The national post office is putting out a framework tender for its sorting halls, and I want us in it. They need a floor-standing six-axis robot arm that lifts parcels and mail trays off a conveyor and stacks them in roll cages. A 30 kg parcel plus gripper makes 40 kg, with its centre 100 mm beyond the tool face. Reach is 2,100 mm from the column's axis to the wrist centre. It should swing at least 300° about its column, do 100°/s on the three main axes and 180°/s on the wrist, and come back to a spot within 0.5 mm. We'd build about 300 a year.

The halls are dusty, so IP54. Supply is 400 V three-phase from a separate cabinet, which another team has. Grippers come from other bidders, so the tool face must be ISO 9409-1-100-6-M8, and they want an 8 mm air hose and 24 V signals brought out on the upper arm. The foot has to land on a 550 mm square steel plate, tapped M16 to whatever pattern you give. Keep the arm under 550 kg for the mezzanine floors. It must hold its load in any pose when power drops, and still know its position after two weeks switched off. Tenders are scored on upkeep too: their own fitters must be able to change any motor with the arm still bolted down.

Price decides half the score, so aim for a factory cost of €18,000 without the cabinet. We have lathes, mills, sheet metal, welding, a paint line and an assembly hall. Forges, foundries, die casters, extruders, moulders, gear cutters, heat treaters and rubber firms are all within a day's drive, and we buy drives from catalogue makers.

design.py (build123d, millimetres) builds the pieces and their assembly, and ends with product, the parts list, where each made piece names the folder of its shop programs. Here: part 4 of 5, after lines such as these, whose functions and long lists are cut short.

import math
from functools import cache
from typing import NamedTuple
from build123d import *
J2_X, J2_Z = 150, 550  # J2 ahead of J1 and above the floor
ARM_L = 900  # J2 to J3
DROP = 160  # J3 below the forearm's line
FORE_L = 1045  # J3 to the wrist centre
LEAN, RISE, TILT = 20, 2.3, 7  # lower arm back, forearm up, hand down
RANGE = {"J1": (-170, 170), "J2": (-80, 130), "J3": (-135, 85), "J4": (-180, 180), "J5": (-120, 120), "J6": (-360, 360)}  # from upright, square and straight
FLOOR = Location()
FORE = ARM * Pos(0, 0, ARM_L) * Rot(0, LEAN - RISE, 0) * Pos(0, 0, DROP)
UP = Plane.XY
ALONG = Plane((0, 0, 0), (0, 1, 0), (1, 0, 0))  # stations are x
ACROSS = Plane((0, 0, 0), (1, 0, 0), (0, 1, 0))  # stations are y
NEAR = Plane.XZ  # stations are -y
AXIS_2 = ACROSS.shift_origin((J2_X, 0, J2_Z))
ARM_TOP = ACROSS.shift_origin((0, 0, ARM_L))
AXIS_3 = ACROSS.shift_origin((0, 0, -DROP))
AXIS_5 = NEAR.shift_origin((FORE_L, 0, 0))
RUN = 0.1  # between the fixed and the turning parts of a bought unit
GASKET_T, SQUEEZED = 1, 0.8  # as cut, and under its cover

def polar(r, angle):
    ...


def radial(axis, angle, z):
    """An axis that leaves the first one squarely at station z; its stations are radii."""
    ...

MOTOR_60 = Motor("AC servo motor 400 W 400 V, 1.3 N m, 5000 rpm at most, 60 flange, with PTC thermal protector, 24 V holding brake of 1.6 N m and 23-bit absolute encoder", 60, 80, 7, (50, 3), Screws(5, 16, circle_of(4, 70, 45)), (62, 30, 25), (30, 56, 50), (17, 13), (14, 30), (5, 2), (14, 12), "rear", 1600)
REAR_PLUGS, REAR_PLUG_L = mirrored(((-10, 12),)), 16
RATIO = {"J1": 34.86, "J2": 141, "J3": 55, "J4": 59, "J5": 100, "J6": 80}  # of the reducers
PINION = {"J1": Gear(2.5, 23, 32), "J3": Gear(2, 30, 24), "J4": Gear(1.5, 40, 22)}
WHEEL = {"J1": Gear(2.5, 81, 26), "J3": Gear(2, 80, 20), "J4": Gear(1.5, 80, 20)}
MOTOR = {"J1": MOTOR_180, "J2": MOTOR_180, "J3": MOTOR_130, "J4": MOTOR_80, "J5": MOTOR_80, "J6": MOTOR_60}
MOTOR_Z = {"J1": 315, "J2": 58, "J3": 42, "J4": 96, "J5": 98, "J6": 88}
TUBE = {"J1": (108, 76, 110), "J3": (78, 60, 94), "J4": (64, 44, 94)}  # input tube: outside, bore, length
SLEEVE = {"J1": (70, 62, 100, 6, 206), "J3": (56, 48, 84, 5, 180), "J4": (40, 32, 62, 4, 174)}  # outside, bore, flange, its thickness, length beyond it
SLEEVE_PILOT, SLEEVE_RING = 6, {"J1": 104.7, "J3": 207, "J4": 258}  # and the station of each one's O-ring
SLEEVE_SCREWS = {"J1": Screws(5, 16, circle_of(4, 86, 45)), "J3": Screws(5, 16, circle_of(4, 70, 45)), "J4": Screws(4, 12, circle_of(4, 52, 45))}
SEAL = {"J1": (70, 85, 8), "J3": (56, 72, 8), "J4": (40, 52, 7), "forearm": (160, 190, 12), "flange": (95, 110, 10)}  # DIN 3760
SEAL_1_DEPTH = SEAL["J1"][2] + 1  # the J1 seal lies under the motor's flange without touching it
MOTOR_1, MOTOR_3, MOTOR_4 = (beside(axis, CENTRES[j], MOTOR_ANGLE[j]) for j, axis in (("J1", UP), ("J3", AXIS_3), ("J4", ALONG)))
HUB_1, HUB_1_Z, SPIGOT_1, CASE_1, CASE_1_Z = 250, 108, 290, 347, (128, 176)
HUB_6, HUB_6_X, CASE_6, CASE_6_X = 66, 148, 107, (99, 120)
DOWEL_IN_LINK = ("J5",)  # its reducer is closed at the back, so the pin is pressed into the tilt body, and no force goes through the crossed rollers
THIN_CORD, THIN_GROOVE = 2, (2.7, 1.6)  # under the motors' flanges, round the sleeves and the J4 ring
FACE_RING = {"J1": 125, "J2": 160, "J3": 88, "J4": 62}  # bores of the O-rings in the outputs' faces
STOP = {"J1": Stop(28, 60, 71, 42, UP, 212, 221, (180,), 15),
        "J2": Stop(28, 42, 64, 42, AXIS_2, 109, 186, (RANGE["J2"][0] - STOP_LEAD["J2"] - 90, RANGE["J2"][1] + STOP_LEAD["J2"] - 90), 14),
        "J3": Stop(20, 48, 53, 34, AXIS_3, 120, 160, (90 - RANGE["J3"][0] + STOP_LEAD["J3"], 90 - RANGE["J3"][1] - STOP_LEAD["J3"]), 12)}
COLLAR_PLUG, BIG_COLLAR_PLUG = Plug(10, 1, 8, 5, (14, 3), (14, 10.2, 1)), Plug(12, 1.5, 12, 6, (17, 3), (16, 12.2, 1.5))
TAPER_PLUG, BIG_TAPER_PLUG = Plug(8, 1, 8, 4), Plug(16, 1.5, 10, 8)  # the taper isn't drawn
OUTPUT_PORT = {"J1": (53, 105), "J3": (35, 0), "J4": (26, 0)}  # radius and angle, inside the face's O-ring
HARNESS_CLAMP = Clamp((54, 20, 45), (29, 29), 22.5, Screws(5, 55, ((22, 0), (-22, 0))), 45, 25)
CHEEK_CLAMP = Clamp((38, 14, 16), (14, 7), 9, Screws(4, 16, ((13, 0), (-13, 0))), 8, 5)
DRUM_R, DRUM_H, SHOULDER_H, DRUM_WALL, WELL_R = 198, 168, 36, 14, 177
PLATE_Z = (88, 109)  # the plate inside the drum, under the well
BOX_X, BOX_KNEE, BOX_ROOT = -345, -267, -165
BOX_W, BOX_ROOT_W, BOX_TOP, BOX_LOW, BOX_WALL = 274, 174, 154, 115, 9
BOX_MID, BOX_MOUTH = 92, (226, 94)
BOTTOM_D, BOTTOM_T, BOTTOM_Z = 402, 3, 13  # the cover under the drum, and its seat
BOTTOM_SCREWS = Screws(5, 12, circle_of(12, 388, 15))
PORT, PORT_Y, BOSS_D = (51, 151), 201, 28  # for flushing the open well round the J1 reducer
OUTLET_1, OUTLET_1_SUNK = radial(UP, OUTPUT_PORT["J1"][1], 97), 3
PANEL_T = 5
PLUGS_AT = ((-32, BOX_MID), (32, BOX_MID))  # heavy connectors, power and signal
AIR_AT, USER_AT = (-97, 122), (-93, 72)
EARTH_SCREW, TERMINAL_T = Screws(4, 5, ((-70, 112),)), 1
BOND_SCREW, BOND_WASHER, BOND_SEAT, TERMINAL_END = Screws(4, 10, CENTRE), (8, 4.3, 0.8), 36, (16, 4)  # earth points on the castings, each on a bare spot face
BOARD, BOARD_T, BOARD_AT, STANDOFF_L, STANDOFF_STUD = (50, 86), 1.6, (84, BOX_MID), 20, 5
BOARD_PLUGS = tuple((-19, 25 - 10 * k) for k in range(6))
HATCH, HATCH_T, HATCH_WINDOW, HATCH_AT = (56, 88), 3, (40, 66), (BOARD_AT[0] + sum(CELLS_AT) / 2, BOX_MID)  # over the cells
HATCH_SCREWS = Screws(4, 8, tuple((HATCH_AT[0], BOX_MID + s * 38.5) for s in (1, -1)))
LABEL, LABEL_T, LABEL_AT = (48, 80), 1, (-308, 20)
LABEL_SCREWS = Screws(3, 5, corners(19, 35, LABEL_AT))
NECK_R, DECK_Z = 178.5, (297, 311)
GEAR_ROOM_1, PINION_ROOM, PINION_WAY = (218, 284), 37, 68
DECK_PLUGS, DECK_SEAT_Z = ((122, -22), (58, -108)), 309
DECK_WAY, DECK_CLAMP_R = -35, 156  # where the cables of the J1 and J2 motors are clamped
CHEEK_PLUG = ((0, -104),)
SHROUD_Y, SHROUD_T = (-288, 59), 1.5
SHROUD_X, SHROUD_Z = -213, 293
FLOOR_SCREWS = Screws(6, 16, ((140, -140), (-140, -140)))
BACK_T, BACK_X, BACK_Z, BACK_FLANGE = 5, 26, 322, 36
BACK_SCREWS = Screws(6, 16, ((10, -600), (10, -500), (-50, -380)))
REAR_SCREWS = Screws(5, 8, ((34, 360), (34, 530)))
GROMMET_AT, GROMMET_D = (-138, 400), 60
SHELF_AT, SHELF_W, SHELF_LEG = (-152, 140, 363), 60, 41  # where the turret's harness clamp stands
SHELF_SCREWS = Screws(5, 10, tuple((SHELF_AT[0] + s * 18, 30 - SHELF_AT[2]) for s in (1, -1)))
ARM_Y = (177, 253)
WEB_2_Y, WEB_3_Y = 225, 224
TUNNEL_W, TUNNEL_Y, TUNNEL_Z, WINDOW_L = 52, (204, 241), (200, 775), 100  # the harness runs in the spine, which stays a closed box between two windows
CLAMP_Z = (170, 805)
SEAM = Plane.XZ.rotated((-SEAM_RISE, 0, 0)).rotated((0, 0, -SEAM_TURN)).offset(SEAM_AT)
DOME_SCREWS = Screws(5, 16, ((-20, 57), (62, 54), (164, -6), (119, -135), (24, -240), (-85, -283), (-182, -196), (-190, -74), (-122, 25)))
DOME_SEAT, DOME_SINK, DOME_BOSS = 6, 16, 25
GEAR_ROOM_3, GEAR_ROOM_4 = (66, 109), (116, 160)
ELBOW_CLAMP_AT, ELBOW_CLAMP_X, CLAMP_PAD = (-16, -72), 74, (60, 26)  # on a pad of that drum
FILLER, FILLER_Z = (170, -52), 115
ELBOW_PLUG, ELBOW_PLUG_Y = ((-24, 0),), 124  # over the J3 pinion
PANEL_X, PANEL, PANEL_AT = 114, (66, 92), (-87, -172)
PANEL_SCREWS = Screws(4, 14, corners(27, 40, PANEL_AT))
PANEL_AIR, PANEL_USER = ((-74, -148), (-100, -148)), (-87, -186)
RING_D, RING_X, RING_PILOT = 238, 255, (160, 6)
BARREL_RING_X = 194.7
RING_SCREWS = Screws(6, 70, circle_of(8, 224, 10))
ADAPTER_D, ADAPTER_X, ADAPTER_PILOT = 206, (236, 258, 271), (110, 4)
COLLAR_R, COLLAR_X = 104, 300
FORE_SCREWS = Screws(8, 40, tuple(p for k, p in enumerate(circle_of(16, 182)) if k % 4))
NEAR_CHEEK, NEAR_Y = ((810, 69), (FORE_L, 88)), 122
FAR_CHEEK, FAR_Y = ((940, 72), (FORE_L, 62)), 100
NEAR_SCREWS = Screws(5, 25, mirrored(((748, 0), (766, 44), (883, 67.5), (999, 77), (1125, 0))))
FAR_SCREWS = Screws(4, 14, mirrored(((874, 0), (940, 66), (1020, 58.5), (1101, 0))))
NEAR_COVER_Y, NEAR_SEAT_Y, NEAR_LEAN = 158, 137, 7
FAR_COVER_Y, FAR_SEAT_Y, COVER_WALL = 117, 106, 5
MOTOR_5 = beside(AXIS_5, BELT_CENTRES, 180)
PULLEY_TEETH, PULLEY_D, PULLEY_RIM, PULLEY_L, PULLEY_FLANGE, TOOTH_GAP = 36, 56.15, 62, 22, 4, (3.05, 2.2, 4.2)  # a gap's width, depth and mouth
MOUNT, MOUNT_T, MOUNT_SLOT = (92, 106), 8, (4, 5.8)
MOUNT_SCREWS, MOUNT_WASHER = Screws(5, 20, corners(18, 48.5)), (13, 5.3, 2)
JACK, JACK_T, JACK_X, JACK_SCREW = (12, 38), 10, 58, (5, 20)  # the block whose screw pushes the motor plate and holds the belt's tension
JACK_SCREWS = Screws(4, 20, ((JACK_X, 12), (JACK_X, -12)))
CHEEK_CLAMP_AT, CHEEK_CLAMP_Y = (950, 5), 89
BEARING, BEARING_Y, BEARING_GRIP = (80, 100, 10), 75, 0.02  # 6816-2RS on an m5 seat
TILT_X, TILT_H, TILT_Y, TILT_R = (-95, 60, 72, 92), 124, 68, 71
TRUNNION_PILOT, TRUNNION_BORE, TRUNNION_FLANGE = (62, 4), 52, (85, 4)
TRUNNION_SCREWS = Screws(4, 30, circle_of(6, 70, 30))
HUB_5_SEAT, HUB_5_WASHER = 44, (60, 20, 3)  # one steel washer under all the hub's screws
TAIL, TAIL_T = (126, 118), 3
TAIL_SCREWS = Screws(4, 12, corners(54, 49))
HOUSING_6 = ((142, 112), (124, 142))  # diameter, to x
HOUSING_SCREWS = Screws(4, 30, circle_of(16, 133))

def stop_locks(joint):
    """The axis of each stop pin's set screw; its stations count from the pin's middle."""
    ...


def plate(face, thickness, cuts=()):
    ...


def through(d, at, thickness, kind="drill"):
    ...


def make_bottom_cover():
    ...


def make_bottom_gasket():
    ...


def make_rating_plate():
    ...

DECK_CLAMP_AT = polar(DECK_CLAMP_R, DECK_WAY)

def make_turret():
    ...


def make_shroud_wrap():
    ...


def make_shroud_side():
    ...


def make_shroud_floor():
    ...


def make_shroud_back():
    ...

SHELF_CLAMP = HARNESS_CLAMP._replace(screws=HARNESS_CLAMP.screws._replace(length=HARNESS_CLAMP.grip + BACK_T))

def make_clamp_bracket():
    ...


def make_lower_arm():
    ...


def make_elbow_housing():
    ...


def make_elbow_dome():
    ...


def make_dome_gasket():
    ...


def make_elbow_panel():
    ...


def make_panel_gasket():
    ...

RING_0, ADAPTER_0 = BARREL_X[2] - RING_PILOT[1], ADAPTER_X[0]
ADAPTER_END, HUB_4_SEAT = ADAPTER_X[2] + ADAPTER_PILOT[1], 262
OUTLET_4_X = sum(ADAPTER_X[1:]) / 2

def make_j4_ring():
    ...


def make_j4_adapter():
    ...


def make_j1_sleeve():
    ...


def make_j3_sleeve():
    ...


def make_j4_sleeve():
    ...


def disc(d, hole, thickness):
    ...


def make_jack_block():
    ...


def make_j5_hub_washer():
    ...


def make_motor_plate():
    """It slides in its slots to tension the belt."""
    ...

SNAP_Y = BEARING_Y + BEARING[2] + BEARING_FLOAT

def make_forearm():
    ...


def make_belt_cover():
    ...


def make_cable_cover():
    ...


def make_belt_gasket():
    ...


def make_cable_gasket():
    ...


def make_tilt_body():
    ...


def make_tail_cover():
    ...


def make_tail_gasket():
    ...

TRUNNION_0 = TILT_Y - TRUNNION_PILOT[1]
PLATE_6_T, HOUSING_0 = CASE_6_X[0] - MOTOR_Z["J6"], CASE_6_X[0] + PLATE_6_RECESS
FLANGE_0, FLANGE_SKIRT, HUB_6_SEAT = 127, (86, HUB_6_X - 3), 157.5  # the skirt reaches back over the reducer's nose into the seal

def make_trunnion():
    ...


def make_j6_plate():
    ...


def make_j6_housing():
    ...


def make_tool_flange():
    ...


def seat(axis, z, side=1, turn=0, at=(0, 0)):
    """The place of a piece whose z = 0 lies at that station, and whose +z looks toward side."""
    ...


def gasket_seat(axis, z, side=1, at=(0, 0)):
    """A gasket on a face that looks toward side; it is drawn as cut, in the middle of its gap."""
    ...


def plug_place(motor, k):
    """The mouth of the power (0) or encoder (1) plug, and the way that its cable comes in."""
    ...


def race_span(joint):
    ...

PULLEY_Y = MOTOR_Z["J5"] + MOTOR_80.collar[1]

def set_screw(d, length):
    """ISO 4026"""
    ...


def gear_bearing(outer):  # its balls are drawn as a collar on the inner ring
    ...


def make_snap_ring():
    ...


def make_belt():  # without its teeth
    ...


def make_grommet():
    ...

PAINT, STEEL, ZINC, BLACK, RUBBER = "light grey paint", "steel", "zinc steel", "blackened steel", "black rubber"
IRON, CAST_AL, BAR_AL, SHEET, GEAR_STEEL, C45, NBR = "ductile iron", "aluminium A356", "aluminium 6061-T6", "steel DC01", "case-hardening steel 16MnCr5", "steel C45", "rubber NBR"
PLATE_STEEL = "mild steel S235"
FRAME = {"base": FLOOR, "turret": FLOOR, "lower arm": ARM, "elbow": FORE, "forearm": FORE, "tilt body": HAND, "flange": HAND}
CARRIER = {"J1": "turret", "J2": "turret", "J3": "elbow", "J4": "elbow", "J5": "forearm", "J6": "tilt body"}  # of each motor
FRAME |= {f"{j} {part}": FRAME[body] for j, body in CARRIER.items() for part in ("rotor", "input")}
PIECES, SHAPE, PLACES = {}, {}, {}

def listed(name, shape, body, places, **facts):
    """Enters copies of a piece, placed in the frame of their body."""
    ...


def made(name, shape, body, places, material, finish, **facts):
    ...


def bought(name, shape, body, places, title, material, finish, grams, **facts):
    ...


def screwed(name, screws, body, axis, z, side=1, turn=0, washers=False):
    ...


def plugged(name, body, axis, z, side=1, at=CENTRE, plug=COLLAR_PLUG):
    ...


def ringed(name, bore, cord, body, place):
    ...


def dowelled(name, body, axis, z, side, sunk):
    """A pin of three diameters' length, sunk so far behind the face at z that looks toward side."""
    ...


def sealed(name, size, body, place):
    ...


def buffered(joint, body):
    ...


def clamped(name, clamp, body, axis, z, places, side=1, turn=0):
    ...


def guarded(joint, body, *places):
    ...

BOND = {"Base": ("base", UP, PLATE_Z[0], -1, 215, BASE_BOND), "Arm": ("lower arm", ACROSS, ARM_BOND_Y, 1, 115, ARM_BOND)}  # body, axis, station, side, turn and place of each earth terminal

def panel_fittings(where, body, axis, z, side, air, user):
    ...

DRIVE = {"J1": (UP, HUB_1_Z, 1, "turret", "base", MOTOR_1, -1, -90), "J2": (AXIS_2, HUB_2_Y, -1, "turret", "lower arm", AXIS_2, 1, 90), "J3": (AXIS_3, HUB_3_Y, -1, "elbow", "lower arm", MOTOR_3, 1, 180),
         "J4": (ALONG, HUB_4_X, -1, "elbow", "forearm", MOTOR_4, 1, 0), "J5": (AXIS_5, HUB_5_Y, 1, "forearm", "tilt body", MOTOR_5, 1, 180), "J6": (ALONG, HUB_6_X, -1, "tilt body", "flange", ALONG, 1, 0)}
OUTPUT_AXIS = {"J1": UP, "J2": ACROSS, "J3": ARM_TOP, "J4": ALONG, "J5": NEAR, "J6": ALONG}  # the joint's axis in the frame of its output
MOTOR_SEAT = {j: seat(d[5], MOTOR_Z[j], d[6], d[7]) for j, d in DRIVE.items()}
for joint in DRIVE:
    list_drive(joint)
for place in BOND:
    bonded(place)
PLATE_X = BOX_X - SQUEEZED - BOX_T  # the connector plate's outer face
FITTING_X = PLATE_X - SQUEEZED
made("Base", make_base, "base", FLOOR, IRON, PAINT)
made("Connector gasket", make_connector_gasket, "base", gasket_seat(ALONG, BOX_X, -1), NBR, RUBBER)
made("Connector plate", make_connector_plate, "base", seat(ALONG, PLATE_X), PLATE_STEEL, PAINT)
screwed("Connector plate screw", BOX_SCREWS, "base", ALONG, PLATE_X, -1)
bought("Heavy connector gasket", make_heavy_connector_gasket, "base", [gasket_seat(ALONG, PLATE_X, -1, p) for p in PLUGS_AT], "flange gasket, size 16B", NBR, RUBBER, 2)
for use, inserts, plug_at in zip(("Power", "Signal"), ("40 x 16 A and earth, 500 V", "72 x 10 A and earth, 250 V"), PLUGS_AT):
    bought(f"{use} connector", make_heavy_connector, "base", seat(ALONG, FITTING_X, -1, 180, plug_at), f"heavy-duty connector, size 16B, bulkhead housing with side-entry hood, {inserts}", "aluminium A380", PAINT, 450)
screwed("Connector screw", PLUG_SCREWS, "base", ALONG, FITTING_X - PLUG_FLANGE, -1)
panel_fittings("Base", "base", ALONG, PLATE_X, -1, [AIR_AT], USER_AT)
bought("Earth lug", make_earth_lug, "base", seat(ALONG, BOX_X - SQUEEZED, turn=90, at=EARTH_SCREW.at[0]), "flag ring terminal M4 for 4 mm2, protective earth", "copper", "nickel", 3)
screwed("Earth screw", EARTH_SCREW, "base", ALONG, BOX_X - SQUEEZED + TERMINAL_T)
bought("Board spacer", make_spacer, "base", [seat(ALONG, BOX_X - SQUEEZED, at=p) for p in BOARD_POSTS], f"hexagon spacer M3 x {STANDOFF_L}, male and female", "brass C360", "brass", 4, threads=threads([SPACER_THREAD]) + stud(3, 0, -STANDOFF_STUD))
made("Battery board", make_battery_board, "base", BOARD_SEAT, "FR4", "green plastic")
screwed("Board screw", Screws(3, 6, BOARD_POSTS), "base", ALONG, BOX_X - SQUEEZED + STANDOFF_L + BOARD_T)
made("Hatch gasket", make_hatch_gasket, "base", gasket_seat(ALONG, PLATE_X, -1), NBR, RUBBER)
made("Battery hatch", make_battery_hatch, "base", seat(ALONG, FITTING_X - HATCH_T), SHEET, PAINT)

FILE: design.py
screwed("Hatch screw", HATCH_SCREWS, "base", ALONG, FITTING_X - HATCH_T, -1)
made("Bottom gasket", make_bottom_gasket, "base", gasket_seat(UP, BOTTOM_Z, -1), NBR, RUBBER)
made("Bottom cover", make_bottom_cover, "base", seat(UP, BOTTOM_Z - SQUEEZED - BOTTOM_T), SHEET, PAINT)
screwed("Bottom screw", BOTTOM_SCREWS, "base", UP, BOTTOM_Z - SQUEEZED - BOTTOM_T, -1)
made("Rating plate", make_rating_plate, "base", seat(UP, BOX_TOP), "aluminium 5052-H32", "aluminium")
screwed("Rating plate screw", LABEL_SCREWS, "base", UP, BOX_TOP + LABEL_T)
plugged("Inspection plug", "base", NEAR, PORT_Y, at=(PORT,))
plugged("J1 outlet plug", "base", OUTLET_1, DRUM_R - OUTLET_1_SUNK, plug=BIG_TAPER_PLUG)
buffered("J1", "base")
guarded("J1", "base", seat(UP, HUB_1_Z + sum(SLEEVE["J1"][3:])))
made("J1 sleeve", make_j1_sleeve, "base", seat(UP, HUB_1_Z - SLEEVE_PILOT), C45, BLACK)
screwed("J1 sleeve screw", SLEEVE_SCREWS["J1"], "base", UP, HUB_1_Z + SLEEVE["J1"][3])

made("Turret", make_turret, "turret", FLOOR, IRON, PAINT)
sealed("J1 seal", SEAL["J1"], "turret", seat(UP, MOTOR_Z["J1"] - SEAL_1_DEPTH))
plugged("Deck plug", "turret", UP, DECK_SEAT_Z, at=DECK_PLUGS)
plugged("Cheek plug", "turret", AXIS_2, MOTOR_Z["J2"], -1, CHEEK_PLUG)
buffered("J2", "turret")
bought("Gear bearing outer", lambda: gear_bearing(outer=True), "turret", seat(UP, GEAR_ROOM_1[1]), "ball bearing 6824 120x150x16", "bearing steel 100Cr6", STEEL, 300)
bought("Gear bearing inner", lambda: gear_bearing(outer=False), "J1 input", seat(UP, GEAR_ROOM_1[1]), "ball bearing 6824 120x150x16", "bearing steel 100Cr6", STEEL, 250)
clamped("Deck", HARNESS_CLAMP, "turret", UP, DECK_Z[1], [DECK_CLAMP_AT], turn=DECK_WAY - 90)
made("Shroud back", make_shroud_back, "turret", FLOOR, PLATE_STEEL, PAINT)
screwed("Shroud back screw", BACK_SCREWS, "turret", ACROSS, MOTOR_Z["J2"] - BACK_T, -1)
bought("Harness grommet", make_grommet, "turret", seat(NEAR, -MOTOR_Z["J2"] - 2, at=GROMMET_AT), f"slit rubber grommet {GROMMET_D} x {GROMMET_D - 8} for {BACK_T} mm sheet", "rubber EPDM", RUBBER, 8)
made("Clamp bracket", make_clamp_bracket, "turret", FLOOR, PLATE_STEEL, PAINT)
screwed("Bracket screw", SHELF_SCREWS, "turret", ACROSS, MOTOR_Z["J2"] + BACK_T)
clamped("Turret harness", SHELF_CLAMP, "turret", UP, SHELF_AT[2], [SHELF_AT[:2]])
made("Shroud wrap", make_shroud_wrap, "turret", FLOOR, SHEET, PAINT)
made("Shroud side", make_shroud_side, "turret", seat(NEAR, -SHROUD_Y[0] - SHROUD_T), SHEET, PAINT)
made("Shroud floor", make_shroud_floor, "turret", seat(UP, SHROUD_Z), SHEET, PAINT)
screwed("Shroud rear screw", REAR_SCREWS, "turret", ALONG, SHROUD_X, -1, washers=True)
screwed("Shroud floor screw", FLOOR_SCREWS, "turret", UP, SHROUD_Z, -1, washers=True)

made("Lower arm", make_lower_arm, "lower arm", FLOOR, CAST_AL, PAINT)
plugged("Hub plug", "lower arm", ACROSS, WEB_2_Y)
made("J3 sleeve", make_j3_sleeve, "lower arm", seat(ARM_TOP, WEB_3_Y + SLEEVE["J3"][3], -1), C45, BLACK)
screwed("J3 sleeve screw", SLEEVE_SCREWS["J3"], "lower arm", ARM_TOP, WEB_3_Y + SLEEVE["J3"][3])
clamped("Harness", HARNESS_CLAMP, "lower arm", ACROSS, ARM_Y[1], [(0, -z) for z in CLAMP_Z])
guarded("J3", "lower arm", seat(ARM_TOP, WEB_3_Y - SLEEVE["J3"][4], -1))
plugged("J3 outlet plug", "lower arm", ARM_TOP, WEB_3_Y - 1, at=(polar(*OUTPUT_PORT["J3"]),), plug=TAPER_PLUG)

made("Elbow housing", make_elbow_housing, "elbow", FLOOR, CAST_AL, PAINT)
made("Dome gasket", make_dome_gasket, "elbow", gasket_seat(SEAM, 0), NBR, RUBBER)
made("Elbow dome", make_elbow_dome, "elbow", seat(SEAM, SQUEEZED), CAST_AL, PAINT)
screwed("Dome screw", DOME_SCREWS, "elbow", SEAM, DOME_SEAT + SQUEEZED)
sealed("J3 seal", SEAL["J3"], "elbow", seat(AXIS_3, GEAR_ROOM_3[0], -1))
sealed("J4 seal", SEAL["J4"], "elbow", seat(ALONG, GEAR_ROOM_4[0], -1))
plugged("Elbow plug", "elbow", MOTOR_3, ELBOW_PLUG_Y, at=ELBOW_PLUG)
plugged("Filler plug", "elbow", UP, FILLER_Z, at=(FILLER,))
buffered("J3", "elbow")
clamped("Elbow", HARNESS_CLAMP, "elbow", ALONG, ELBOW_CLAMP_X, [ELBOW_CLAMP_AT], -1)
PANEL_FACE = PANEL_X + SQUEEZED + PANEL_T
made("Panel gasket", make_panel_gasket, "elbow", gasket_seat(ALONG, PANEL_X), NBR, RUBBER)
made("Elbow panel", make_elbow_panel, "elbow", seat(ALONG, PANEL_X + SQUEEZED), PLATE_STEEL, PAINT)
screwed("Elbow panel screw", PANEL_SCREWS, "elbow", ALONG, PANEL_FACE)
panel_fittings("Elbow", "elbow", ALONG, PANEL_FACE, 1, PANEL_AIR, PANEL_USER)
ringed("Barrel ring", RING_PILOT[0], THIN_CORD, "elbow", seat(ALONG, BARREL_RING_X))
made("J4 ring", make_j4_ring, "elbow", seat(ALONG, RING_0), BAR_AL, PAINT)
screwed("J4 ring screw", RING_SCREWS, "elbow", ALONG, RING_X)
sealed("Forearm seal", SEAL["forearm"], "elbow", seat(ALONG, RING_X - SEAL["forearm"][2]))

made("J4 adapter", make_j4_adapter, "forearm", seat(ALONG, ADAPTER_0), C45, PAINT)
made("J4 sleeve", make_j4_sleeve, "forearm", seat(ALONG, ADAPTER_END + SLEEVE["J4"][3], -1), C45, BLACK)
screwed("J4 sleeve screw", SLEEVE_SCREWS["J4"], "forearm", ALONG, ADAPTER_END + SLEEVE["J4"][3])
guarded("J4", "forearm", seat(ALONG, ADAPTER_END - SLEEVE["J4"][4], -1), seat(ALONG, ADAPTER_END + SLEEVE["J4"][3]))
plugged("J4 outlet plug", "forearm", radial(ALONG, OUTPUT_PORT["J4"][1], OUTLET_4_X), ADAPTER_D / 2 - 1, plug=TAPER_PLUG)
dowelled("Forearm", "forearm", ALONG, ADAPTER_X[2], -1, 11)
made("Forearm", make_forearm, "forearm", FLOOR, CAST_AL, PAINT)
screwed("Forearm screw", FORE_SCREWS, "forearm", ALONG, COLLAR_X, washers=True)
made("Motor plate", make_motor_plate, "forearm", seat(MOTOR_5, MOTOR_Z["J5"]), PLATE_STEEL, ZINC)

bought("Motor plate washer", lambda: disc(*MOUNT_WASHER), "forearm", [seat(MOTOR_5, MOTOR_Z["J5"] + MOUNT_T, at=p) for p in MOUNT_SCREWS.at], "hardened washer {} x {} x {}".format(*MOUNT_WASHER), C45, BLACK, 2)
screwed("Motor plate screw", MOUNT_SCREWS, "forearm", MOTOR_5, MOTOR_Z["J5"] + MOUNT_T + MOUNT_WASHER[2])
made("Jack block", make_jack_block, "forearm", seat(MOTOR_5, MOTOR_Z["J5"]), PLATE_STEEL, ZINC)
screwed("Jack block screw", JACK_SCREWS, "forearm", MOTOR_5, MOTOR_Z["J5"] + JACK_T)
listed("Jack screw", lambda: set_screw(*JACK_SCREW), "forearm", seat(radial(MOTOR_5, 0, MOTOR_Z["J5"] + JACK_T / 2), MOUNT[0] / 2 + JACK_SCREW[1]), bought="ISO4026 M{}x{}".format(*JACK_SCREW), finish=ZINC)
clamped("Cheek", CHEEK_CLAMP, "forearm", ACROSS, CHEEK_CLAMP_Y, [CHEEK_CLAMP_AT], turn=90)
bought("Belt", make_belt, "forearm", seat(MOTOR_5, PULLEY_Y + PULLEY_FLANGE + 1.5), "toothed belt HTD 590-5M-15", "rubber CR", RUBBER, 35)
listed("Cheek bearing outer", lambda: disc(BEARING[1], 90 + RUN, BEARING[2]), "forearm", seat(AXIS_5, -BEARING_Y, -1), bought="ball bearing 6816-2RS 80x100x10", material="bearing steel 100Cr6", finish=STEEL, grams=80)
listed("Cheek bearing inner", lambda: disc(90, BEARING[0], BEARING[2]), "tilt body", seat(ACROSS, BEARING_Y), bought="ball bearing 6816-2RS 80x100x10", material="bearing steel 100Cr6", finish=STEEL, grams=70)
bought("Snap ring", make_snap_ring, "forearm", seat(AXIS_5, -SNAP_Y, -1), "snap ring SB 100 for bores", "spring steel", BLACK, 20, flexible=True)
made("Belt gasket", make_belt_gasket, "forearm", gasket_seat(NEAR, NEAR_Y), NBR, RUBBER)
made("Belt cover", make_belt_cover, "forearm", FLOOR, CAST_AL, PAINT)
screwed("Belt cover screw", NEAR_SCREWS, "forearm", NEAR, NEAR_SEAT_Y)
made("Cable gasket", make_cable_gasket, "forearm", gasket_seat(NEAR, -FAR_Y, -1), NBR, RUBBER)
made("Cable cover", make_cable_cover, "forearm", FLOOR, CAST_AL, PAINT)
screwed("Cable cover screw", FAR_SCREWS, "forearm", NEAR, -FAR_SEAT_Y, -1)

made("Tilt body", make_tilt_body, "tilt body", FLOOR, CAST_AL, PAINT)
made("Trunnion", make_trunnion, "tilt body", seat(ACROSS, TRUNNION_0), C45, BLACK)
screwed("Trunnion screw", TRUNNION_SCREWS, "tilt body", ACROSS, BEARING_Y + BEARING[2])
made("J5 hub washer", make_j5_hub_washer, "tilt body", seat(NEAR, HUB_5_SEAT, -1), "structural steel S355", BLACK)
made("Tail gasket", make_tail_gasket, "tilt body", gasket_seat(ALONG, TILT_X[0], -1), NBR, RUBBER)
made("Tail cover", make_tail_cover, "tilt body", seat(ALONG, TILT_X[0] - SQUEEZED - TAIL_T), "aluminium 5052-H32", PAINT)
screwed("Tail screw", TAIL_SCREWS, "tilt body", ALONG, TILT_X[0] - SQUEEZED - TAIL_T, -1)
made("J6 plate", make_j6_plate, "tilt body", seat(ALONG, MOTOR_Z["J6"]), BAR_AL, PAINT)
made("J6 housing", make_j6_housing, "tilt body", seat(ALONG, HOUSING_0), C45, PAINT)
screwed("J6 housing screw", HOUSING_SCREWS, "tilt body", ALONG, HOUSING_6[0][1])
sealed("Flange seal", SEAL["flange"], "tilt body", seat(ALONG, HOUSING_6[-1][1] - SEAL["flange"][2]))
made("Tool flange", make_tool_flange, "flange", seat(ALONG, FLANGE_0), C45, ZINC)
plugged("Flange plug", "flange", ALONG, HUB_6_X, plug=BIG_COLLAR_PLUG)


def fitted(name):
    shape = SHAPE[name]()
    return [place * shape for _, place in PLACES[name]]


def copies(*names):
    """The copies' names; a name with a number stands for itself."""
    return [c for name in names for c in ([f"{name}-{k + 1}" for k in range(len(PLACES[name]))] if name in PLACES else [name])]


# ================================================================ the harness
# Supply, all from the cabinet through the two heavy connectors:
#   400 V three-phase from six servo drives, 8 kVA: J1 and J2 17 A (41 A peak), J3 7 A (20 A), J4 and J5 3 A (9 A), J6 1.5 A (4.5 A); the stop circuit cuts these drives and drops the brakes.
#   24 V from six brake outputs: J1 and J2 1.1 A, J3 0.8 A, J4 and J5 0.5 A, J6 0.3 A.
#   5 V from the drives' encoder ports, 0.15 A each; 3.6 V from the battery board, 50 uA each, keeps the turn counts.
# The cabinet also holds the mains breaker, each drive's overload trip and the fuses of the 24 V outputs.
# Each motor has a power cable (phases, earth, brake) from the power connector and an encoder cable (supply, data, battery, thermistor) from the signal connector.
# Power connector, 40 contacts of 16 A: three in parallel for each phase of J1 and J2 (48 A), two for J3 (32 A), one for J4 to J6, and seven for the earth cores of the motors and the lower arm.
# Signal connector, 72 contacts: for each axis supply 2, data 2, thermistor 2, brake 2, battery 2 and screen 1, which makes 66.
# Behind the plate the brake cores cross to the signal connector; they aren't drawn apart
# Each motor plug has a screwed cable clamp; the ties that bind the bundle between its clamps aren't drawn
# Earth: the connector plate and the base each have a lead from an earth terminal of the power connector, the lower arm has a core of its own, and the motors' earth cores bond turret, elbow, forearm and tilt body.
# A lead from each plug of the battery board joins its encoder's pins in the signal connector. The user cable (24 V, 2 A) and the air hose end on the elbow's panel.
# The cables are of the torsion grade, 360 degrees a metre each way. They twist freely, greased, from the J1 insert to the turret's two clamps, from the J3 insert round a loop to the elbow's clamp,
# from there down the forearm, and round a loop in the far cheek to the J5 insert. In the elbow all ten stay one bundle for 0.6 m, and part only behind the clamp, so no twist reaches a plug.
# The J5 motor's pair lies in two slack turns, so that the motor comes out with its plugs on.
def through_clamp(body, middle, way, *spread):
    return [(body, Vector(middle) + Vector(way) * end, way, *spread) for end in (-12, 12)]


BASE_RUN = [("base", (-215, 0, 66), (1, 0, -0.15), (2, 0.9)), ("base", (-150, 0, 58), (1, 0, -0.15), (2, 0.85)), ("base", (-54, 0, 38), (1, 0, 0), (1.3, 1)), ("base", (0, 0, PLATE_Z[0]), (0, 0, 1), (1.1, 1.1)), ("turret", (0, 0, 330), (0, 0, 1))]
DECK_RUN = [("turret", (*polar(18, DECK_WAY), 382), (0, 0, 1)), ("turret", (*polar(59.5, DECK_WAY), 423), (*polar(1, DECK_WAY), 0)), ("turret", (*polar(101, DECK_WAY), 378), (0, 0, -1)),
            *through_clamp("turret", (*DECK_CLAMP_AT, DECK_Z[1] + HARNESS_CLAMP.middle), (*polar(1, DECK_WAY), 0))]
CLAMP_Y = ARM_Y[1] + HARNESS_CLAMP.middle
SHOULDER_RUN = [("turret", (-52, 24, 402), (-1, 0.12, 0.2)), ("turret", (GROMMET_AT[0], 56, GROMMET_AT[1]), (-0.5, 0.87, 0)),
                *through_clamp("turret", (*SHELF_AT[:2], SHELF_AT[2] + HARNESS_CLAMP.middle), (0, 1, 0)), ("turret", (-85, 315, 410), (0.7, 0.6, 0.4)),
                ("turret", (85, 392, 520), (0.85, 0, 0.5)), ("turret", (J2_X, 338, J2_Z), (0, -1, 0)), ("lower arm", (0, 280, 62), (0, 0, 1)), *through_clamp("lower arm", (0, CLAMP_Y, CLAMP_Z[0]), (0, 0, 1))]
ARM_RUN = [*(("lower arm", (0, sum(TUNNEL_Y) / 2, z), (0, 0, 1)) for z in (TUNNEL_Z[0] + WINDOW_L + 10, TUNNEL_Z[1] - WINDOW_L - 10)), *through_clamp("lower arm", (0, CLAMP_Y, CLAMP_Z[1]), (0, 0, 1)),
           ("lower arm", (0, WEB_3_Y + SLEEVE["J3"][3], ARM_L), (0, -1, 0), (1.2, 1.2)), ("elbow", (0, 36, -DROP), (0, -1, 0), (1.2, 1.2))]
ELBOW_GRIP = (ELBOW_CLAMP_X - HARNESS_CLAMP.middle, *ELBOW_CLAMP_AT)
ELBOW_RUN = [("elbow", (0, -55, -DROP), (0, -1, 0), (1.1, 1.1)), ("elbow", (4, -97, -DROP - 42), (0.12, 0, -1)), ("elbow", (12, -58, -DROP - 83), (0.25, 1, 0)), ("elbow", (40, ELBOW_GRIP[1], -DROP - 34), (0.3, 0, 1)),
             *through_clamp("elbow", ELBOW_GRIP, (0, 0, 1))]
WRIST_RUN = [("elbow", (MOTOR_Z["J4"] - 2, 0, 0), (1, 0, 0)), ("forearm", (ADAPTER_END + 12, 0, 0), (1, 0, 0))]
BUNDLE_R = HARNESS_CLAMP.bore[0] / 2
BUNDLE = {"J3 power": (11, 0, 0), "J1 power": (13, 21.2, 180), "J2 power": (13, 21.2, 220), "J1 encoder": (6, 17.7, 148), "J2 encoder": (6, 17.7, 252),
          **{name: (d, BUNDLE_R - d / 2, angle) for name, d, angle in (("user", 8, 20), ("air", 8, 66), ("J5 power", 8, 112), ("J5 encoder", 6, 150), ("J6 power", 7, 184), ("J6 encoder", 6, 218),
                                                                       ("J4 power", 8, 256), ("J4 encoder", 6, 294), ("J3 encoder", 6, 326), ("earth", 4, 350))}}  # diameter, and its place in the bundle
DECK_BUNDLE = {name: (r, DECK_WAY + angle) for name, r, angle in (("J1 power", 6.6, 180), ("J2 power", 6.6, 0), ("J1 encoder", 8, 90), ("J2 encoder", 8, 270))}
WRIST_BUNDLE = {"J5 power": (6, 135), "J5 encoder": (6, 225), "J6 power": (6, 315), "J6 encoder": (6, 45)}
TRUNNION_WAYS, TRUNNION_GRIP_Y = (9, -4.5), 66  # of the J6 motor's power and encoder cables


def unit(way):
    return Vector(way).normalized()


def aim(place, way):
    """A direction given in the frame of a place."""
    return (place * Pos(unit(way))).position - place.position


def lay(stations):
    """Body, cross-section and spread of the bundle at each station; it keeps its lay round bends."""
    u, last = Vector(0, 1, 0), Vector(1, 0, 0)
    for body, point, way, *spread in stations:
        way = aim(FRAME[body], way)
        u, last = (u - (last + way) * (u.dot(way) / (1 + last.dot(way)))).normalized(), way
        yield body, Plane((FRAME[body] * Pos(point)).position, u, way), spread[0] if spread else (1, 1)


def in_bundle(r, angle, spread):
    return tuple(v * k for v, k in zip(polar(r, angle), spread))


def single(stations):
    """Points and directions of a cable that runs alone."""
    return [[body, [round(v, 1) for v in (FRAME[body] * Pos(point)).position], [round(v, 3) for v in aim(FRAME[body], way)]] for body, point, way in stations]


def strand(stations, r, angle):
    """Points and directions of a cable that lies r off the bundle's middle."""
    return [[body, [round(v, 1) for v in plane.from_local_coords((*in_bundle(r, angle, spread), 0))], [round(v, 3) for v in plane.z_dir]] for body, plane, spread in lay(stations)]


def run_of(name):
    if name in DECK_BUNDLE:
        return BASE_RUN
    return BASE_RUN + SHOULDER_RUN + (ARM_RUN + ELBOW_RUN if name != "earth" else [])


def list_insert(joint, body, place, d, ways):
    """A slit rubber insert grips the cables at one end of a hollow joint, and seals it."""
    bores = [through(size + 0.2, [at], INSERT_L) for size, at in ways]
    bought(f"{joint} cable insert", lambda: plate(Face(Wire.make_circle(d / 2 + INSERT_SQUEEZE[joint])), INSERT_L, bores), body, place,
           f"slit sealing and clamping grommet {d} x {INSERT_L} for {len(bores)} cables", NBR, RUBBER, round(d * d / 100))


def bundle_insert(joint, station, d):
    whole = BASE_RUN + SHOULDER_RUN + ARM_RUN
    body, plane, spread = list(lay(whole))[whole.index(station)]
    list_insert(joint, body, FRAME[body].inverse() * plane.location, d, [(size, in_bundle(r, angle, spread)) for name, (size, r, angle) in BUNDLE.items() if station in run_of(name)])


INSERT_L, INSERT_SQUEEZE = 14, {"J1": 1.5, "J3": 1.1, "J5": 1.9}
bundle_insert("J1", BASE_RUN[-2], SLEEVE["J1"][0])
bundle_insert("J3", ARM_RUN[-2], SLEEVE["J3"][1])
list_insert("J5", "tilt body", seat(ACROSS, TRUNNION_GRIP_Y), TRUNNION_BORE, [(BUNDLE[f"J6 {kind}"][0], (x, 0)) for kind, x in zip(("power", "encoder"), TRUNNION_WAYS)])


AIR_FORK = ("elbow", (37, -87, -108), (0, 0, -1))  # the hose parts here for both outlets; its Y-piece isn't drawn


def to_panel(at, depth):
    return [("elbow", (PANEL_X - 42, *at), (1, 0, 0)), ("elbow", (PANEL_FACE + SQUEEZED - depth, *at), (1, 0, 0))]


def to_bond(name):
    body, *place = BOND[name]
    place, (end, high) = seat(*place), TERMINAL_END
    return [(body, (place * Pos(end + x, 0, high + z)).position, aim(place, (-1, 0, -z / x if x else 0))) for x, z in ((16, 3), (0, 0))]


def slack_turns(k):
    """Two turns inside the forearm's tube."""
    r, start, step = 36, 410 + 14 * k, 28
    return [("forearm", (start + step * n, *polar(r, 90 * n - 90)), (step, *polar(r * math.pi / 2, 90 * n))) for n in range(9)]


def cheek_loop(k):
    """From the cable way through the cheek's clamp, once round its pocket and into the trunnion."""
    (x, v), y, r = CHEEK_CLAMP_AT, CHEEK_CLAMP_Y + CHEEK_CLAMP.middle, 49 - 7 * k
    z, centre, way = 7 * k - 3.5 - v, FAR_CHEEK[0][0], TRUNNION_WAYS[k]
    points = (((730, 40, 30 * k - 15), (1, 0.25, 0)), ((830, 58, z), (1, 0.12, 0)), ((893, 86, z), (1, 0.5, 0)), ((x - 8, y, z), (1, 0, 0)), ((x + 8, y, z), (1, 0, 0)),
              ((x + 8 + (r - z) / 2, y + 2, (r + z) / 2), (0, 0, 1)), ((centre + 12, y + 4, r), (-1, 0, 0)), ((centre - r, y + 5, 0), (0, 0, -1)), ((centre, y + 4, -r), (1, 0, 0)),
              ((FORE_L - 48 + way, y + 4, 7 - r), (1, 0, 0.1)), ((FORE_L - 12 + way, y + 5, -21), (0.5, 0, 0.87)))
    return [("forearm", *point) for point in points] + [("tilt body", (way, TRUNNION_GRIP_Y + end, 0), (0, -1, 0)) for end in (INSERT_L, 0)]


def tail_loop(k):
    """From the trunnion past the J6 motor and round behind it; it is long enough to plug the motor in before the drive goes into the tilt body."""
    (y, z), side = REAR_PLUGS[k], 35
    rear, r = MOTOR_Z["J6"] - sum(MOTOR_60.lengths) - REAR_PLUG_L - 14, (side - y) / 2
    points = (((TRUNNION_WAYS[k] - 28, side, z / 2), (-1, 0, z / 50)), ((rear, side, z), (-1, 0, 0)), ((rear - r, side - r, z), (0, -1, 0)), ((rear, y, z), (1, 0, 0)))
    return [("tilt body", *point) for point in points]


def harness():
    for name, (d, r, angle) in BUNDLE.items():
        joint, _, kind = name.partition(" ")
        k = kind == "encoder"
        start = strand([("base", (PLATE_X + 18, *PLUGS_AT[k]), (1, 0, 0), (0.65, 1.6))], r, angle)
        if kind:
            mouth, way = plug_place(MOTOR[joint], k)
            mouth, way = (MOTOR_SEAT[joint] * Pos(mouth)).position, aim(MOTOR_SEAT[joint], way)
            end = [(CARRIER[joint], mouth - way * 30, way), (CARRIER[joint], mouth, way)][joint == "J6":]
        elif name == "earth":
            end = to_bond("Arm")
        else:
            (y, z), outlet, depth = (USER_AT, PANEL_USER, 16) if name == "user" else (AIR_AT, PANEL_AIR[0], 12)
            start = single([("base", (FITTING_X + depth, y, z), (1, 0, 0))])
            end = to_panel(outlet, depth)
        onward = strand(DECK_RUN, *DECK_BUNDLE[name]) if name in DECK_BUNDLE else strand(WRIST_RUN, *WRIST_BUNDLE[name]) if name in WRIST_BUNDLE else []
        branch = {"J1": [("turret", (165, -160, 345 + 14 * k), (-0.1, -1, 0.15)), ("turret", (95, -215 + 10 * k, 358 + 24 * k), (-1, 0, 0.1)), ("turret", (10 + 14 * k, -196 + 16 * k, 378 + 44 * k), (-0.8, 0.45, 0.4))],
                  "J2": [("turret", (205, -108 + 6 * k, 345 - 10 * k), (1, 0.25, 0.3)), ("turret", (238 + 8 * k, -52 - 14 * k, 385 - 6 * k), (0, 1, 0.55)), ("turret", (186 + 18 * k, -14 - 36 * k, 426 - 4 * k), (-1, 0, 0.45))],
                  "J3": [("elbow", (16 - 6 * k, -16 + 11 * k, -20 - 6 * k), (-1, 0, 0.25)), ("elbow", (-78 - 14 * k, -14 + 11 * k, -3 - k), (-1, 0, 0))],
                  "J4": [("elbow", (20 - 24 * k, 19 + 7 * k, -6 - 8 * k), (-1, 0.1, 0.3))],
                  "user": [("elbow", (35, -51, -31), (-0.3, -1, 0)), ("elbow", (25, -82, -62), (-0.1, -0.1, -1)), ("elbow", (26, PANEL_USER[0], -142), (0, 0, -1))],
                  "air": [("elbow", (47, -56, -31), (-0.1, -1, 0)), ("elbow", (42, -85, -62), (-0.1, -0.05, -1)), AIR_FORK],
                  "J5": [*slack_turns(k), ("forearm", (678 + 14 * k, 22 + 4 * k, -27), (1, -0.05, 0.35))],
                  "J6": [("forearm", (640, 0, 10 * k - 5), (1, 0, 0)), *cheek_loop(k), *tail_loop(k)]}.get(joint, [])
        finish = {"power": "orange rubber", "encoder": "green rubber", "air": "blue plastic", "earth": "yellow rubber"}.get(kind or name, RUBBER)
        yield {"d": d, "finish": finish, "through": start + strand(run_of(name), r, angle) + onward + single(branch + end)}
    yield {"d": BUNDLE["air"][0], "finish": "blue plastic", "through": single([AIR_FORK, *to_panel(PANEL_AIR[1], 12)])}
    (y, z), x = EARTH_SCREW.at[0], PLATE_X + 18
    to_plate = [("base", (BOX_X - SQUEEZED + 10, y, z + 10), (1, 0, 0)), ("base", (x + 19, y + 14, z + 11), (0, 1, 0)), ("base", (x, y + 28, z + 12), (-1, 0, 0))]
    to_base = [("base", (x, PLUGS_AT[0][0] + 10, BOX_MID - 38), (1, 0, 0)), ("base", (-215, 46, 60), (1, 0.3, 0.1)), *to_bond("Base")]
    for lead in (to_plate, to_base):
        yield {"d": BUNDLE["earth"][0], "finish": "yellow rubber", "through": single(lead)}
    for u, v in BOARD_PLUGS:
        y, z, board = BOARD_AT[0] + u, BOARD_AT[1] - v, BOX_X - SQUEEZED + STANDOFF_L
        lead = (((board, y, z), (-1, 0, 0)), ((board - 12, y - 7.5, z), (0, -1, 0)), ((board - 4, y - 15, z), (1, 0, 0)), ((board + 6, y - 22.5, z), (0, -1, 0)), ((x, y - 30, z), (-1, 0, 0)))
        yield {"d": 2.4, "finish": "red rubber", "through": single([("base", *point) for point in lead])}


# ================================================================ the order of assembly
def put(names, body="base", axis=UP, side=1, travel=60):
    way = aim(FRAME[body], axis.z_dir * side)
    return {"put": [c for name in names.split(", ") for c in copies(name)], "from": [round(v, 5) for v in way], "travel": travel}


def first(names):
    return {"put": copies(*names.split(", "))}


def stretched(name):
    return {"put": copies(name), "in_place": "opened"}


def motor_group(j, *steps):
    ring = [] if j == "J5" else [put(f"{j} motor ring", CARRIER[j], DRIVE[j][5], DRIVE[j][6], 90)]
    return {"group": f"{j} motor", "steps": [first(", ".join(f"{j} motor {part}" for part in ("stator", "brake", "encoder", "rotor"))), *ring, *steps]}


def pinion_steps(j, washer):
    way = dict(body=CARRIER[j], axis=DRIVE[j][5], side=DRIVE[j][6])
    return [put(name, **way) for name in (f"{j} pinion", f"Pinion washer-{washer}", f"{j} shaft screw")]


def reducer_group(j):
    way = dict(body=CARRIER[j], axis=DRIVE[j][0], side=DRIVE[j][2])
    steps = [first(f"{j} reducer case, {j} reducer output, {j} reducer input")]
    if j not in DOWEL_IN_LINK:
        steps.append(put(f"{j} dowel", **way | {"side": -way["side"]}))
    if j in FACE_RING:
        steps += [stretched(f"{j} spigot ring"), put(f"{j} face ring", **way | {"side": -way["side"]})]
    if j in TUBE:
        steps += [put(f"{j} centre gear", **way), put(f"{j} gear screw", **way, travel=90)]
    if j == "J1":
        steps.append(put("Gear bearing outer, Gear bearing inner", **way))
    return {"group": f"{j} reducer", "steps": steps}


def sleeve_group(j):
    body, side = ("base", 1) if j == "J1" else (DRIVE[j][4], -1)
    ends = [put(guard, body, OUTPUT_AXIS[j], side * (-1) ** k) for k, guard in enumerate(copies(f"{j} cable guard"))]
    return {"group": f"{j} sleeve", "steps": [first(f"{j} sleeve"), *ends]}


def stop_steps(j, body):
    way = dict(body=body, axis=STOP[j].axis, travel=90)
    return [put(f"{j} stop pin", **way), *(put(screw, body, axis, travel=20) for screw, axis in zip(copies(f"{j} stop screw"), stop_locks(j))), put(f"{j} buffer", **way)]


def plug_steps(name, **way):
    return [put(f"{name} ring", **way), put(name, **way)]


def bond_steps(name):
    body, axis, _, side, *_ = BOND[name]
    return [put(f"{name} earth {part}", body, axis, side, 30) for part in ("lug", "washer", "screw")]


def forearm_screw_steps():
    """Three washers and screws come in from the side between each two gussets."""
    for k in range(4):
        path = [aim(FORE, (1, 0, 0)) * 55, aim(FORE, (0, *polar(1, 45 + 90 * k))) * 200]
        for name in ("Forearm washer", "Forearm screw"):
            yield {"put": copies(name)[3 * k:3 * k + 3], "path": [[round(v, 3) for v in move] for move in path]}

# The base stands on a raised ring fixture until its underside is shut, which is before the arm goes on; the harness is led up through J1 then, and lies coiled on the turret.
# The harness goes on with each slit insert and clamp, before the next link or cover closes over it; it has no step of its own
# The plain joints of the wrist (J5 reducer, trunnion, J6 plate and housing) get liquid flange sealant, which isn't drawn
# The jack screw tensions the belt before the motor plate's screws are drawn tight.
def order():
    across, along, near, hand = dict(axis=ACROSS), dict(body="elbow", axis=ALONG), dict(axis=NEAR), dict(body="tilt body", axis=ALONG)
    rear = dict(axis=ALONG, side=-1)
    return [
        first("Base"), stretched("J1 sleeve ring"), sleeve_group("J1"), put("@J1 sleeve", travel=80), put("J1 sleeve screw", travel=240), *stop_steps("J1", "base"), *plug_steps("Inspection plug", **near), put("J1 outlet plug", axis=OUTLET_1, travel=20),
        put("Rating plate"), put("Rating plate screw"),
        {"group": "turret", "steps": [first("Turret"), reducer_group("J1"), put("@J1 reducer", side=-1, travel=140), put("J1 case screw", side=-1, travel=80)]},
        put("@turret", travel=240), put("J1 hub screw", side=-1, travel=50), put("J1 seal"), *plug_steps("Deck plug", travel=20), put("Deck clamp"), put("Deck clamp screw"),
        *bond_steps("Base"), put("J1 cable insert", side=-1, travel=110), put("Bottom gasket", side=-1, travel=20), put("Bottom cover", side=-1, travel=20), put("Bottom screw", side=-1, travel=20),
        motor_group("J1", *pinion_steps("J1", 1)), put("@J1 motor", travel=110), put("J1 motor screw", travel=50),
        reducer_group("J2"), put("@J2 reducer", **across), put("J2 case screw", **across, travel=80),
        motor_group("J2"), put("@J2 motor", **near, travel=100), put("J2 motor screw", **near, travel=50), put("J2 shaft screw", **across, travel=90), *plug_steps("Cheek plug", **near, travel=20),
        *stop_steps("J2", "turret"),
        {"group": "shroud back", "steps": [first("Shroud back"), stretched("Harness grommet")]}, put("@shroud back", **near, travel=15), put("Shroud back screw", **near, travel=20),
        put("Clamp bracket", **across), put("Bracket screw", **across), put("Turret harness clamp"), put("Turret harness clamp screw"),
        put("Lower arm", **across, travel=80), stretched("J3 sleeve ring"), put("J2 hub washer", **across, travel=80), put("J2 hub screw", **across, travel=80), *plug_steps("Hub plug", **across),
        {"group": "elbow", "steps": [first("Elbow housing"), put("J3 seal", **across, travel=100), reducer_group("J3"), put("@J3 reducer", **across, travel=100), put("J3 case screw", **across),
                                     *stop_steps("J3", "elbow"), *plug_steps("Elbow plug", **across)]},
        put("@elbow", **near), put("J3 hub washer", **across, travel=100), put("J3 hub screw", **across, travel=100), put("J3 outlet plug", **across, travel=80),
        sleeve_group("J3"), put("@J3 sleeve", **across, travel=220), put("J3 sleeve screw", **across, travel=80), put("J3 cable insert", **across, travel=80),
        *({"put": copies(name), "path": [[round(v, 3) for v in aim(FORE, way) * far] for way, far in (((-1, 0, 0), 90), (SEAM.z_dir, 250))]} for name in ("Elbow clamp", "Elbow clamp screw")),
        put("J4 seal", **along, travel=110), stretched("Barrel ring"), put("J4 ring", **along), put("J4 ring screw", **along, travel=90), reducer_group("J4"), put("@J4 reducer", **along, travel=150), put("J4 case screw", **along),
        put("Forearm seal", **along), put("J4 adapter", **along), put("J4 hub screw", **along), stretched("J4 sleeve ring"), sleeve_group("J4"), put("@J4 sleeve", **along, travel=200), put("J4 sleeve screw", **along),
        motor_group("J4", *pinion_steps("J4", 3)), put("@J4 motor", **along, side=-1, travel=450), put("J4 motor screw", **along, side=-1, travel=400),
        motor_group("J3", *pinion_steps("J3", 2)), put("@J3 motor", **near, travel=320), put("J3 motor screw", **near, travel=260),
        *plug_steps("Filler plug", body="elbow"), put("J4 outlet plug", **across, travel=20),
        put("Panel gasket", **along, travel=30), put("Elbow panel", **along, travel=30), put("Elbow panel screw", **along, travel=30), put("Elbow air seal, Elbow socket gasket", **along, travel=30),
        put("Elbow air fitting", **along, travel=30), put("Elbow user socket", **along, travel=30), put("Elbow socket screw", **along, travel=30),
        {"group": "forearm", "steps": [first("Forearm"), put("Forearm dowel", **along, side=-1)]}, put("@forearm", **along), *forearm_screw_steps(),
        {"group": "tilt body", "steps": [first("Tilt body"), put("J5 dowel", **near), put("Tail gasket", **hand, side=-1), put("Tail cover", **hand, side=-1), put("Tail screw", **hand, side=-1)]}, put("@tilt body", **hand, travel=220),
        reducer_group("J5"), put("@J5 reducer", **near, travel=80), put("J5 case washer", **near), put("J5 case screw", **near), put("J5 hub washer", **across, travel=200), put("J5 hub screw", **across, travel=200),
        {"group": "trunnion", "steps": [first("Trunnion"), put("Cheek bearing outer, Cheek bearing inner", **near)]}, put("@trunnion", **across), put("Snap ring", **across), put("Trunnion screw", **across),
        {"group": "J6 drive", "steps": [first("J6 plate"), reducer_group("J6"), put("@J6 reducer", **hand), put("J6 case screw", **hand), motor_group("J6"), put("@J6 motor", **hand, side=-1),
                                        put("J6 motor screw", **hand, side=-1, travel=25), put("J6 shaft screw", **hand), *plug_steps("Flange plug", **hand)]},
        put("@J6 drive", **hand, travel=150), put("J6 housing", **hand, travel=80), put("J6 housing screw", **hand), put("Flange seal", **hand), put("Tool flange", **hand), put("J6 hub screw", **hand),
        motor_group("J5", put("Motor plate", **near), put("J5 motor screw", **across, travel=25), put("Pulley-1", **near)), put("@J5 motor", **near, travel=200),
        {"group": "jack", "steps": [first("Jack block"), put("Jack screw", **along, travel=30)]}, put("@jack", **near), put("Jack block screw", **near), put("Pulley-2", **near), put("Belt", **near), put("Pulley flange", **near), put("J5 shaft screw, J5 pulley screw", **near),
        put("Motor plate washer", **near), put("Motor plate screw", **near),
        put("J5 cable insert", **across), put("Cheek clamp", **across), put("Cheek clamp screw", **across), put("Harness clamp", **across, travel=80), put("Harness clamp screw", **across, travel=80), *bond_steps("Arm"),
        {"group": "connector plate", "steps": [first("Connector plate"), put("Heavy connector gasket, Base air seal, Base socket gasket", **rear), put("Power connector, Signal connector", **rear),
                                               put("Connector screw", **rear), put("Base air fitting", **rear), put("Base user socket", **rear), put("Base socket screw", **rear),
                                               put("Earth lug", axis=ALONG), put("Earth screw", axis=ALONG), put("Board spacer", axis=ALONG), put("Battery board", axis=ALONG), put("Board screw", axis=ALONG)]},
        put("Connector gasket", **rear), put("@connector plate", **rear), put("Connector plate screw", **rear), put("Hatch gasket", **rear), put("Battery hatch", **rear), put("Hatch screw", **rear),
        put("Belt gasket", **near), put("Belt cover", **near), put("Belt cover screw", **near), put("Cable gasket", **across), put("Cable cover", **across), put("Cable cover screw", **across),
        put("Dome gasket", "elbow", SEAM, travel=200), put("Elbow dome", "elbow", SEAM, travel=200), put("Dome screw", "elbow", SEAM, travel=80),
        {"group": "shroud", "steps": [first("Shroud side"), put("Shroud wrap", **across), put("Shroud floor", side=-1)]},
        put("@shroud", **near, travel=380), put("Shroud rear washer", **rear), put("Shroud rear screw", **rear), put("Shroud floor washer", side=-1, travel=20), put("Shroud floor screw", side=-1, travel=20),
    ]


# ================================================================ joints, couples and drives
LINKS = ("base", "turret", "lower arm", "elbow", "forearm", "tilt body", "flange")
POSE = {"J1": 0, "J2": -LEAN, "J3": LEAN - RISE, "J4": 0, "J5": TILT, "J6": 0}
RATING = {"J1": (1960, 4900, 140), "J2": (3100, 7800, 125), "J3": (1050, 2000, 120), "J4": (185, 550, 240), "J5": (175, 430, 220), "J6": (72, 175, 330)}  # N m rated and peak, degrees a second


def hinge(name, on, moves, body, axis, z, way=None, **more):
    at = (FRAME[body] * seat(axis, z)).position
    return {"name": name, "type": "hinge", "on": on, "moves": moves, "at": [round(v, 4) for v in at], "axis": [round(v, 7) for v in aim(FRAME[body], way or axis.z_dir)], **more}


def joints():
    for k, (j, (axis, face, side, body, _, motor_axis, *_)) in enumerate(DRIVE.items()):
        way = (0, 1, 0) if j == "J5" else None
        yield hinge(j, LINKS[k], LINKS[k + 1], body, axis, face + side * sum(race_span(j)) / 2, way, range=[round(end - POSE[j], 1) for end in RANGE[j]])
        yield hinge(f"{j} rotor", body, f"{j} rotor", body, motor_axis, MOTOR_Z[j], way)
        if j in (*TUBE, "J5"):
            yield hinge(f"{j} input", body, f"{j} input", body, axis, face + side * 35, way)


def couples():
    for j in DRIVE:
        sense = 1 if j in ("J2", "J3") else -1  # strain wave and one-stage cycloidal gears reverse; where the case turns, as at J1 and J3, the sense is the other
        yield {"follows": f"{j} input" if j in (*TUBE, "J5") else f"{j} rotor", "drive": j, "ratio": sense * RATIO[j], "between": [f"{j} reducer input-1", f"{j} reducer output-1"], "unit": True}
        if j in TUBE:
            yield {"follows": f"{j} rotor", "drive": f"{j} input", "ratio": -WHEEL[j].teeth / PINION[j].teeth, "between": [f"{j} pinion-1", f"{j} centre gear-1"]}
    yield {"follows": "J5 rotor", "drive": "J5 input", "between": ["Pulley-1", "Pulley-2"], "belt": "Belt-1"}


if __name__ == "__main__":
    assembly = Compound(children=[
        *fitted("Base"),  # Base
        *fitted("Connector gasket"),  # Connector gasket
        *fitted("Connector plate"),  # Connector plate
        *fitted("Battery board"),  # Battery board
        *fitted("Bottom gasket"),  # Bottom gasket
        *fitted("Bottom cover"),  # Bottom cover
        *fitted("Rating plate"),  # Rating plate
        *fitted("Hatch gasket"),  # Hatch gasket
        *fitted("Battery hatch"),  # Battery hatch
        *fitted("J1 stop pin"),  # J1 stop pin
        *fitted("J1 sleeve"),  # J1 sleeve
        *fitted("J1 reducer output"),  # J1 reducer output
        *fitted("J1 hub screw"),  # J1 hub screw
        *fitted("J1 dowel"),  # J1 dowel
        *fitted("J1 face ring"),  # J1 face ring
        *fitted("J1 sleeve ring"),  # J1 sleeve ring
        *fitted("Connector plate screw"),  # Connector plate screw
        *fitted("Heavy connector gasket"),  # Heavy connector gasket
        *fitted("Power connector"),  # Power connector
        *fitted("Signal connector"),  # Signal connector
        *fitted("Connector screw"),  # Connector screw
        *fitted("Base air seal"),  # Base air seal
        *fitted("Base socket gasket"),  # Base socket gasket
        *fitted("Base air fitting"),  # Base air fitting
        *fitted("Base user socket"),  # Base user socket
        *fitted("Base socket screw"),  # Base socket screw
        *fitted("Earth lug"),  # Earth lug
        *fitted("Earth screw"),  # Earth screw
        *fitted("Board spacer"),  # Board spacer
        *fitted("Board screw"),  # Board screw
        *fitted("Bottom screw"),  # Bottom screw
        *fitted("Rating plate screw"),  # Rating plate screw
        *fitted("Inspection plug ring"),  # Inspection plug ring
        *fitted("Inspection plug"),  # Inspection plug
        *fitted("J1 buffer"),  # J1 buffer
        *fitted("J1 stop screw"),  # J1 stop screw
        *fitted("J1 cable guard"),  # J1 cable guard
        *fitted("Hatch screw"),  # Hatch screw
        *fitted("Base earth lug"),  # Base earth lug
        *fitted("Base earth washer"),  # Base earth washer
        *fitted("Base earth screw"),  # Base earth screw
        *fitted("J1 sleeve screw"),  # J1 sleeve screw
        *fitted("J1 cable insert"),  # J1 cable insert
        *fitted("Turret"),  # Turret
        *fitted("Shroud back"),  # Shroud back
        *fitted("Clamp bracket"),  # Clamp bracket
        *fitted("Shroud wrap"),  # Shroud wrap
        *fitted("Shroud side"),  # Shroud side
        *fitted("Shroud floor"),  # Shroud floor
        *fitted("J1 motor stator"),  # J1 motor stator
        *fitted("J1 motor brake"),  # J1 motor brake
        *fitted("J1 motor encoder"),  # J1 motor encoder
        *fitted("J1 motor screw"),  # J1 motor screw
        *fitted("J1 reducer case"),  # J1 reducer case
        *fitted("J1 case screw"),  # J1 case screw
        *fitted("J1 spigot ring"),  # J1 spigot ring
        *fitted("J1 motor ring"),  # J1 motor ring
        *fitted("J2 motor stator"),  # J2 motor stator
        *fitted("J2 motor brake"),  # J2 motor brake
        *fitted("J2 motor encoder"),  # J2 motor encoder
        *fitted("J2 motor screw"),  # J2 motor screw
        *fitted("J2 reducer case"),  # J2 reducer case
        *fitted("J2 case screw"),  # J2 case screw
        *fitted("J2 spigot ring"),  # J2 spigot ring
        *fitted("J2 motor ring"),  # J2 motor ring
        *fitted("J1 outlet plug"),  # J1 outlet plug
        *fitted("J1 seal"),  # J1 seal
        *fitted("Deck plug ring"),  # Deck plug ring
        *fitted("Deck plug"),  # Deck plug
        *fitted("Cheek plug ring"),  # Cheek plug ring
        *fitted("Cheek plug"),  # Cheek plug
        *fitted("J2 buffer"),  # J2 buffer
        *fitted("J2 stop pin"),  # J2 stop pin
        *fitted("J2 stop screw"),  # J2 stop screw
        *fitted("Gear bearing outer"),  # Gear bearing outer
        *fitted("Gear bearing inner"),  # Gear bearing inner
        *fitted("Deck clamp"),  # Deck clamp
        *fitted("Deck clamp screw"),  # Deck clamp screw
        *fitted("Shroud back screw"),  # Shroud back screw
        *fitted("Harness grommet"),  # Harness grommet
        *fitted("Bracket screw"),  # Bracket screw
        *fitted("Turret harness clamp"),  # Turret harness clamp
        *fitted("Turret harness clamp screw"),  # Turret harness clamp screw
        *fitted("Shroud rear washer"),  # Shroud rear washer
        *fitted("Shroud rear screw"),  # Shroud rear screw
        *fitted("Shroud floor washer"),  # Shroud floor washer
        *fitted("Shroud floor screw"),  # Shroud floor screw
        *fitted("J1 centre gear"),  # J1 centre gear
        *fitted("J1 pinion"),  # J1 pinion
        *fitted("Pinion washer"),  # Pinion washer
        *fitted("J1 motor rotor"),  # J1 motor rotor
        *fitted("J1 gear screw"),  # J1 gear screw
        *fitted("J1 shaft screw"),  # J1 shaft screw
        *fitted("J1 reducer input"),  # J1 reducer input
        *fitted("J2 motor rotor"),  # J2 motor rotor
        *fitted("J2 shaft screw"),  # J2 shaft screw
        *fitted("J2 reducer input"),  # J2 reducer input
        *fitted("Lower arm"),  # Lower arm
        *fitted("J3 sleeve"),  # J3 sleeve
        *fitted("J2 reducer output"),  # J2 reducer output
        *fitted("J2 hub washer"),  # J2 hub washer
        *fitted("J2 hub screw"),  # J2 hub screw
        *fitted("J2 dowel"),  # J2 dowel
        *fitted("J2 face ring"),  # J2 face ring
        *fitted("J3 reducer output"),  # J3 reducer output
        *fitted("J3 hub screw"),  # J3 hub screw
        *fitted("J3 dowel"),  # J3 dowel
        *fitted("J3 face ring"),  # J3 face ring
        *fitted("J3 sleeve ring"),  # J3 sleeve ring
        *fitted("Hub plug ring"),  # Hub plug ring
        *fitted("Hub plug"),  # Hub plug
        *fitted("J3 sleeve screw"),  # J3 sleeve screw
        *fitted("Harness clamp"),  # Harness clamp
        *fitted("Harness clamp screw"),  # Harness clamp screw
        *fitted("J3 hub washer"),  # J3 hub washer
        *fitted("J3 cable guard"),  # J3 cable guard
        *fitted("Arm earth lug"),  # Arm earth lug
        *fitted("Arm earth washer"),  # Arm earth washer
        *fitted("Arm earth screw"),  # Arm earth screw
        *fitted("J3 cable insert"),  # J3 cable insert
        *fitted("Elbow housing"),  # Elbow housing
        *fitted("Dome gasket"),  # Dome gasket
        *fitted("Elbow dome"),  # Elbow dome
        *fitted("Panel gasket"),  # Panel gasket
        *fitted("Elbow panel"),  # Elbow panel
        *fitted("J4 ring"),  # J4 ring
        *fitted("J3 motor stator"),  # J3 motor stator
        *fitted("J3 motor brake"),  # J3 motor brake
        *fitted("J3 motor encoder"),  # J3 motor encoder
        *fitted("J3 motor screw"),  # J3 motor screw
        *fitted("J3 reducer case"),  # J3 reducer case
        *fitted("J3 case screw"),  # J3 case screw
        *fitted("J3 spigot ring"),  # J3 spigot ring
        *fitted("J3 motor ring"),  # J3 motor ring
        *fitted("J4 motor stator"),  # J4 motor stator
        *fitted("J4 motor brake"),  # J4 motor brake
        *fitted("J4 motor encoder"),  # J4 motor encoder
        *fitted("J4 motor screw"),  # J4 motor screw
        *fitted("J4 reducer case"),  # J4 reducer case
        *fitted("J4 case screw"),  # J4 case screw
        *fitted("J4 spigot ring"),  # J4 spigot ring
        *fitted("J4 motor ring"),  # J4 motor ring
        *fitted("J3 outlet plug"),  # J3 outlet plug
        *fitted("J4 outlet plug"),  # J4 outlet plug
        *fitted("Dome screw"),  # Dome screw
        *fitted("J3 seal"),  # J3 seal
        *fitted("J4 seal"),  # J4 seal
        *fitted("Elbow plug ring"),  # Elbow plug ring
        *fitted("Elbow plug"),  # Elbow plug
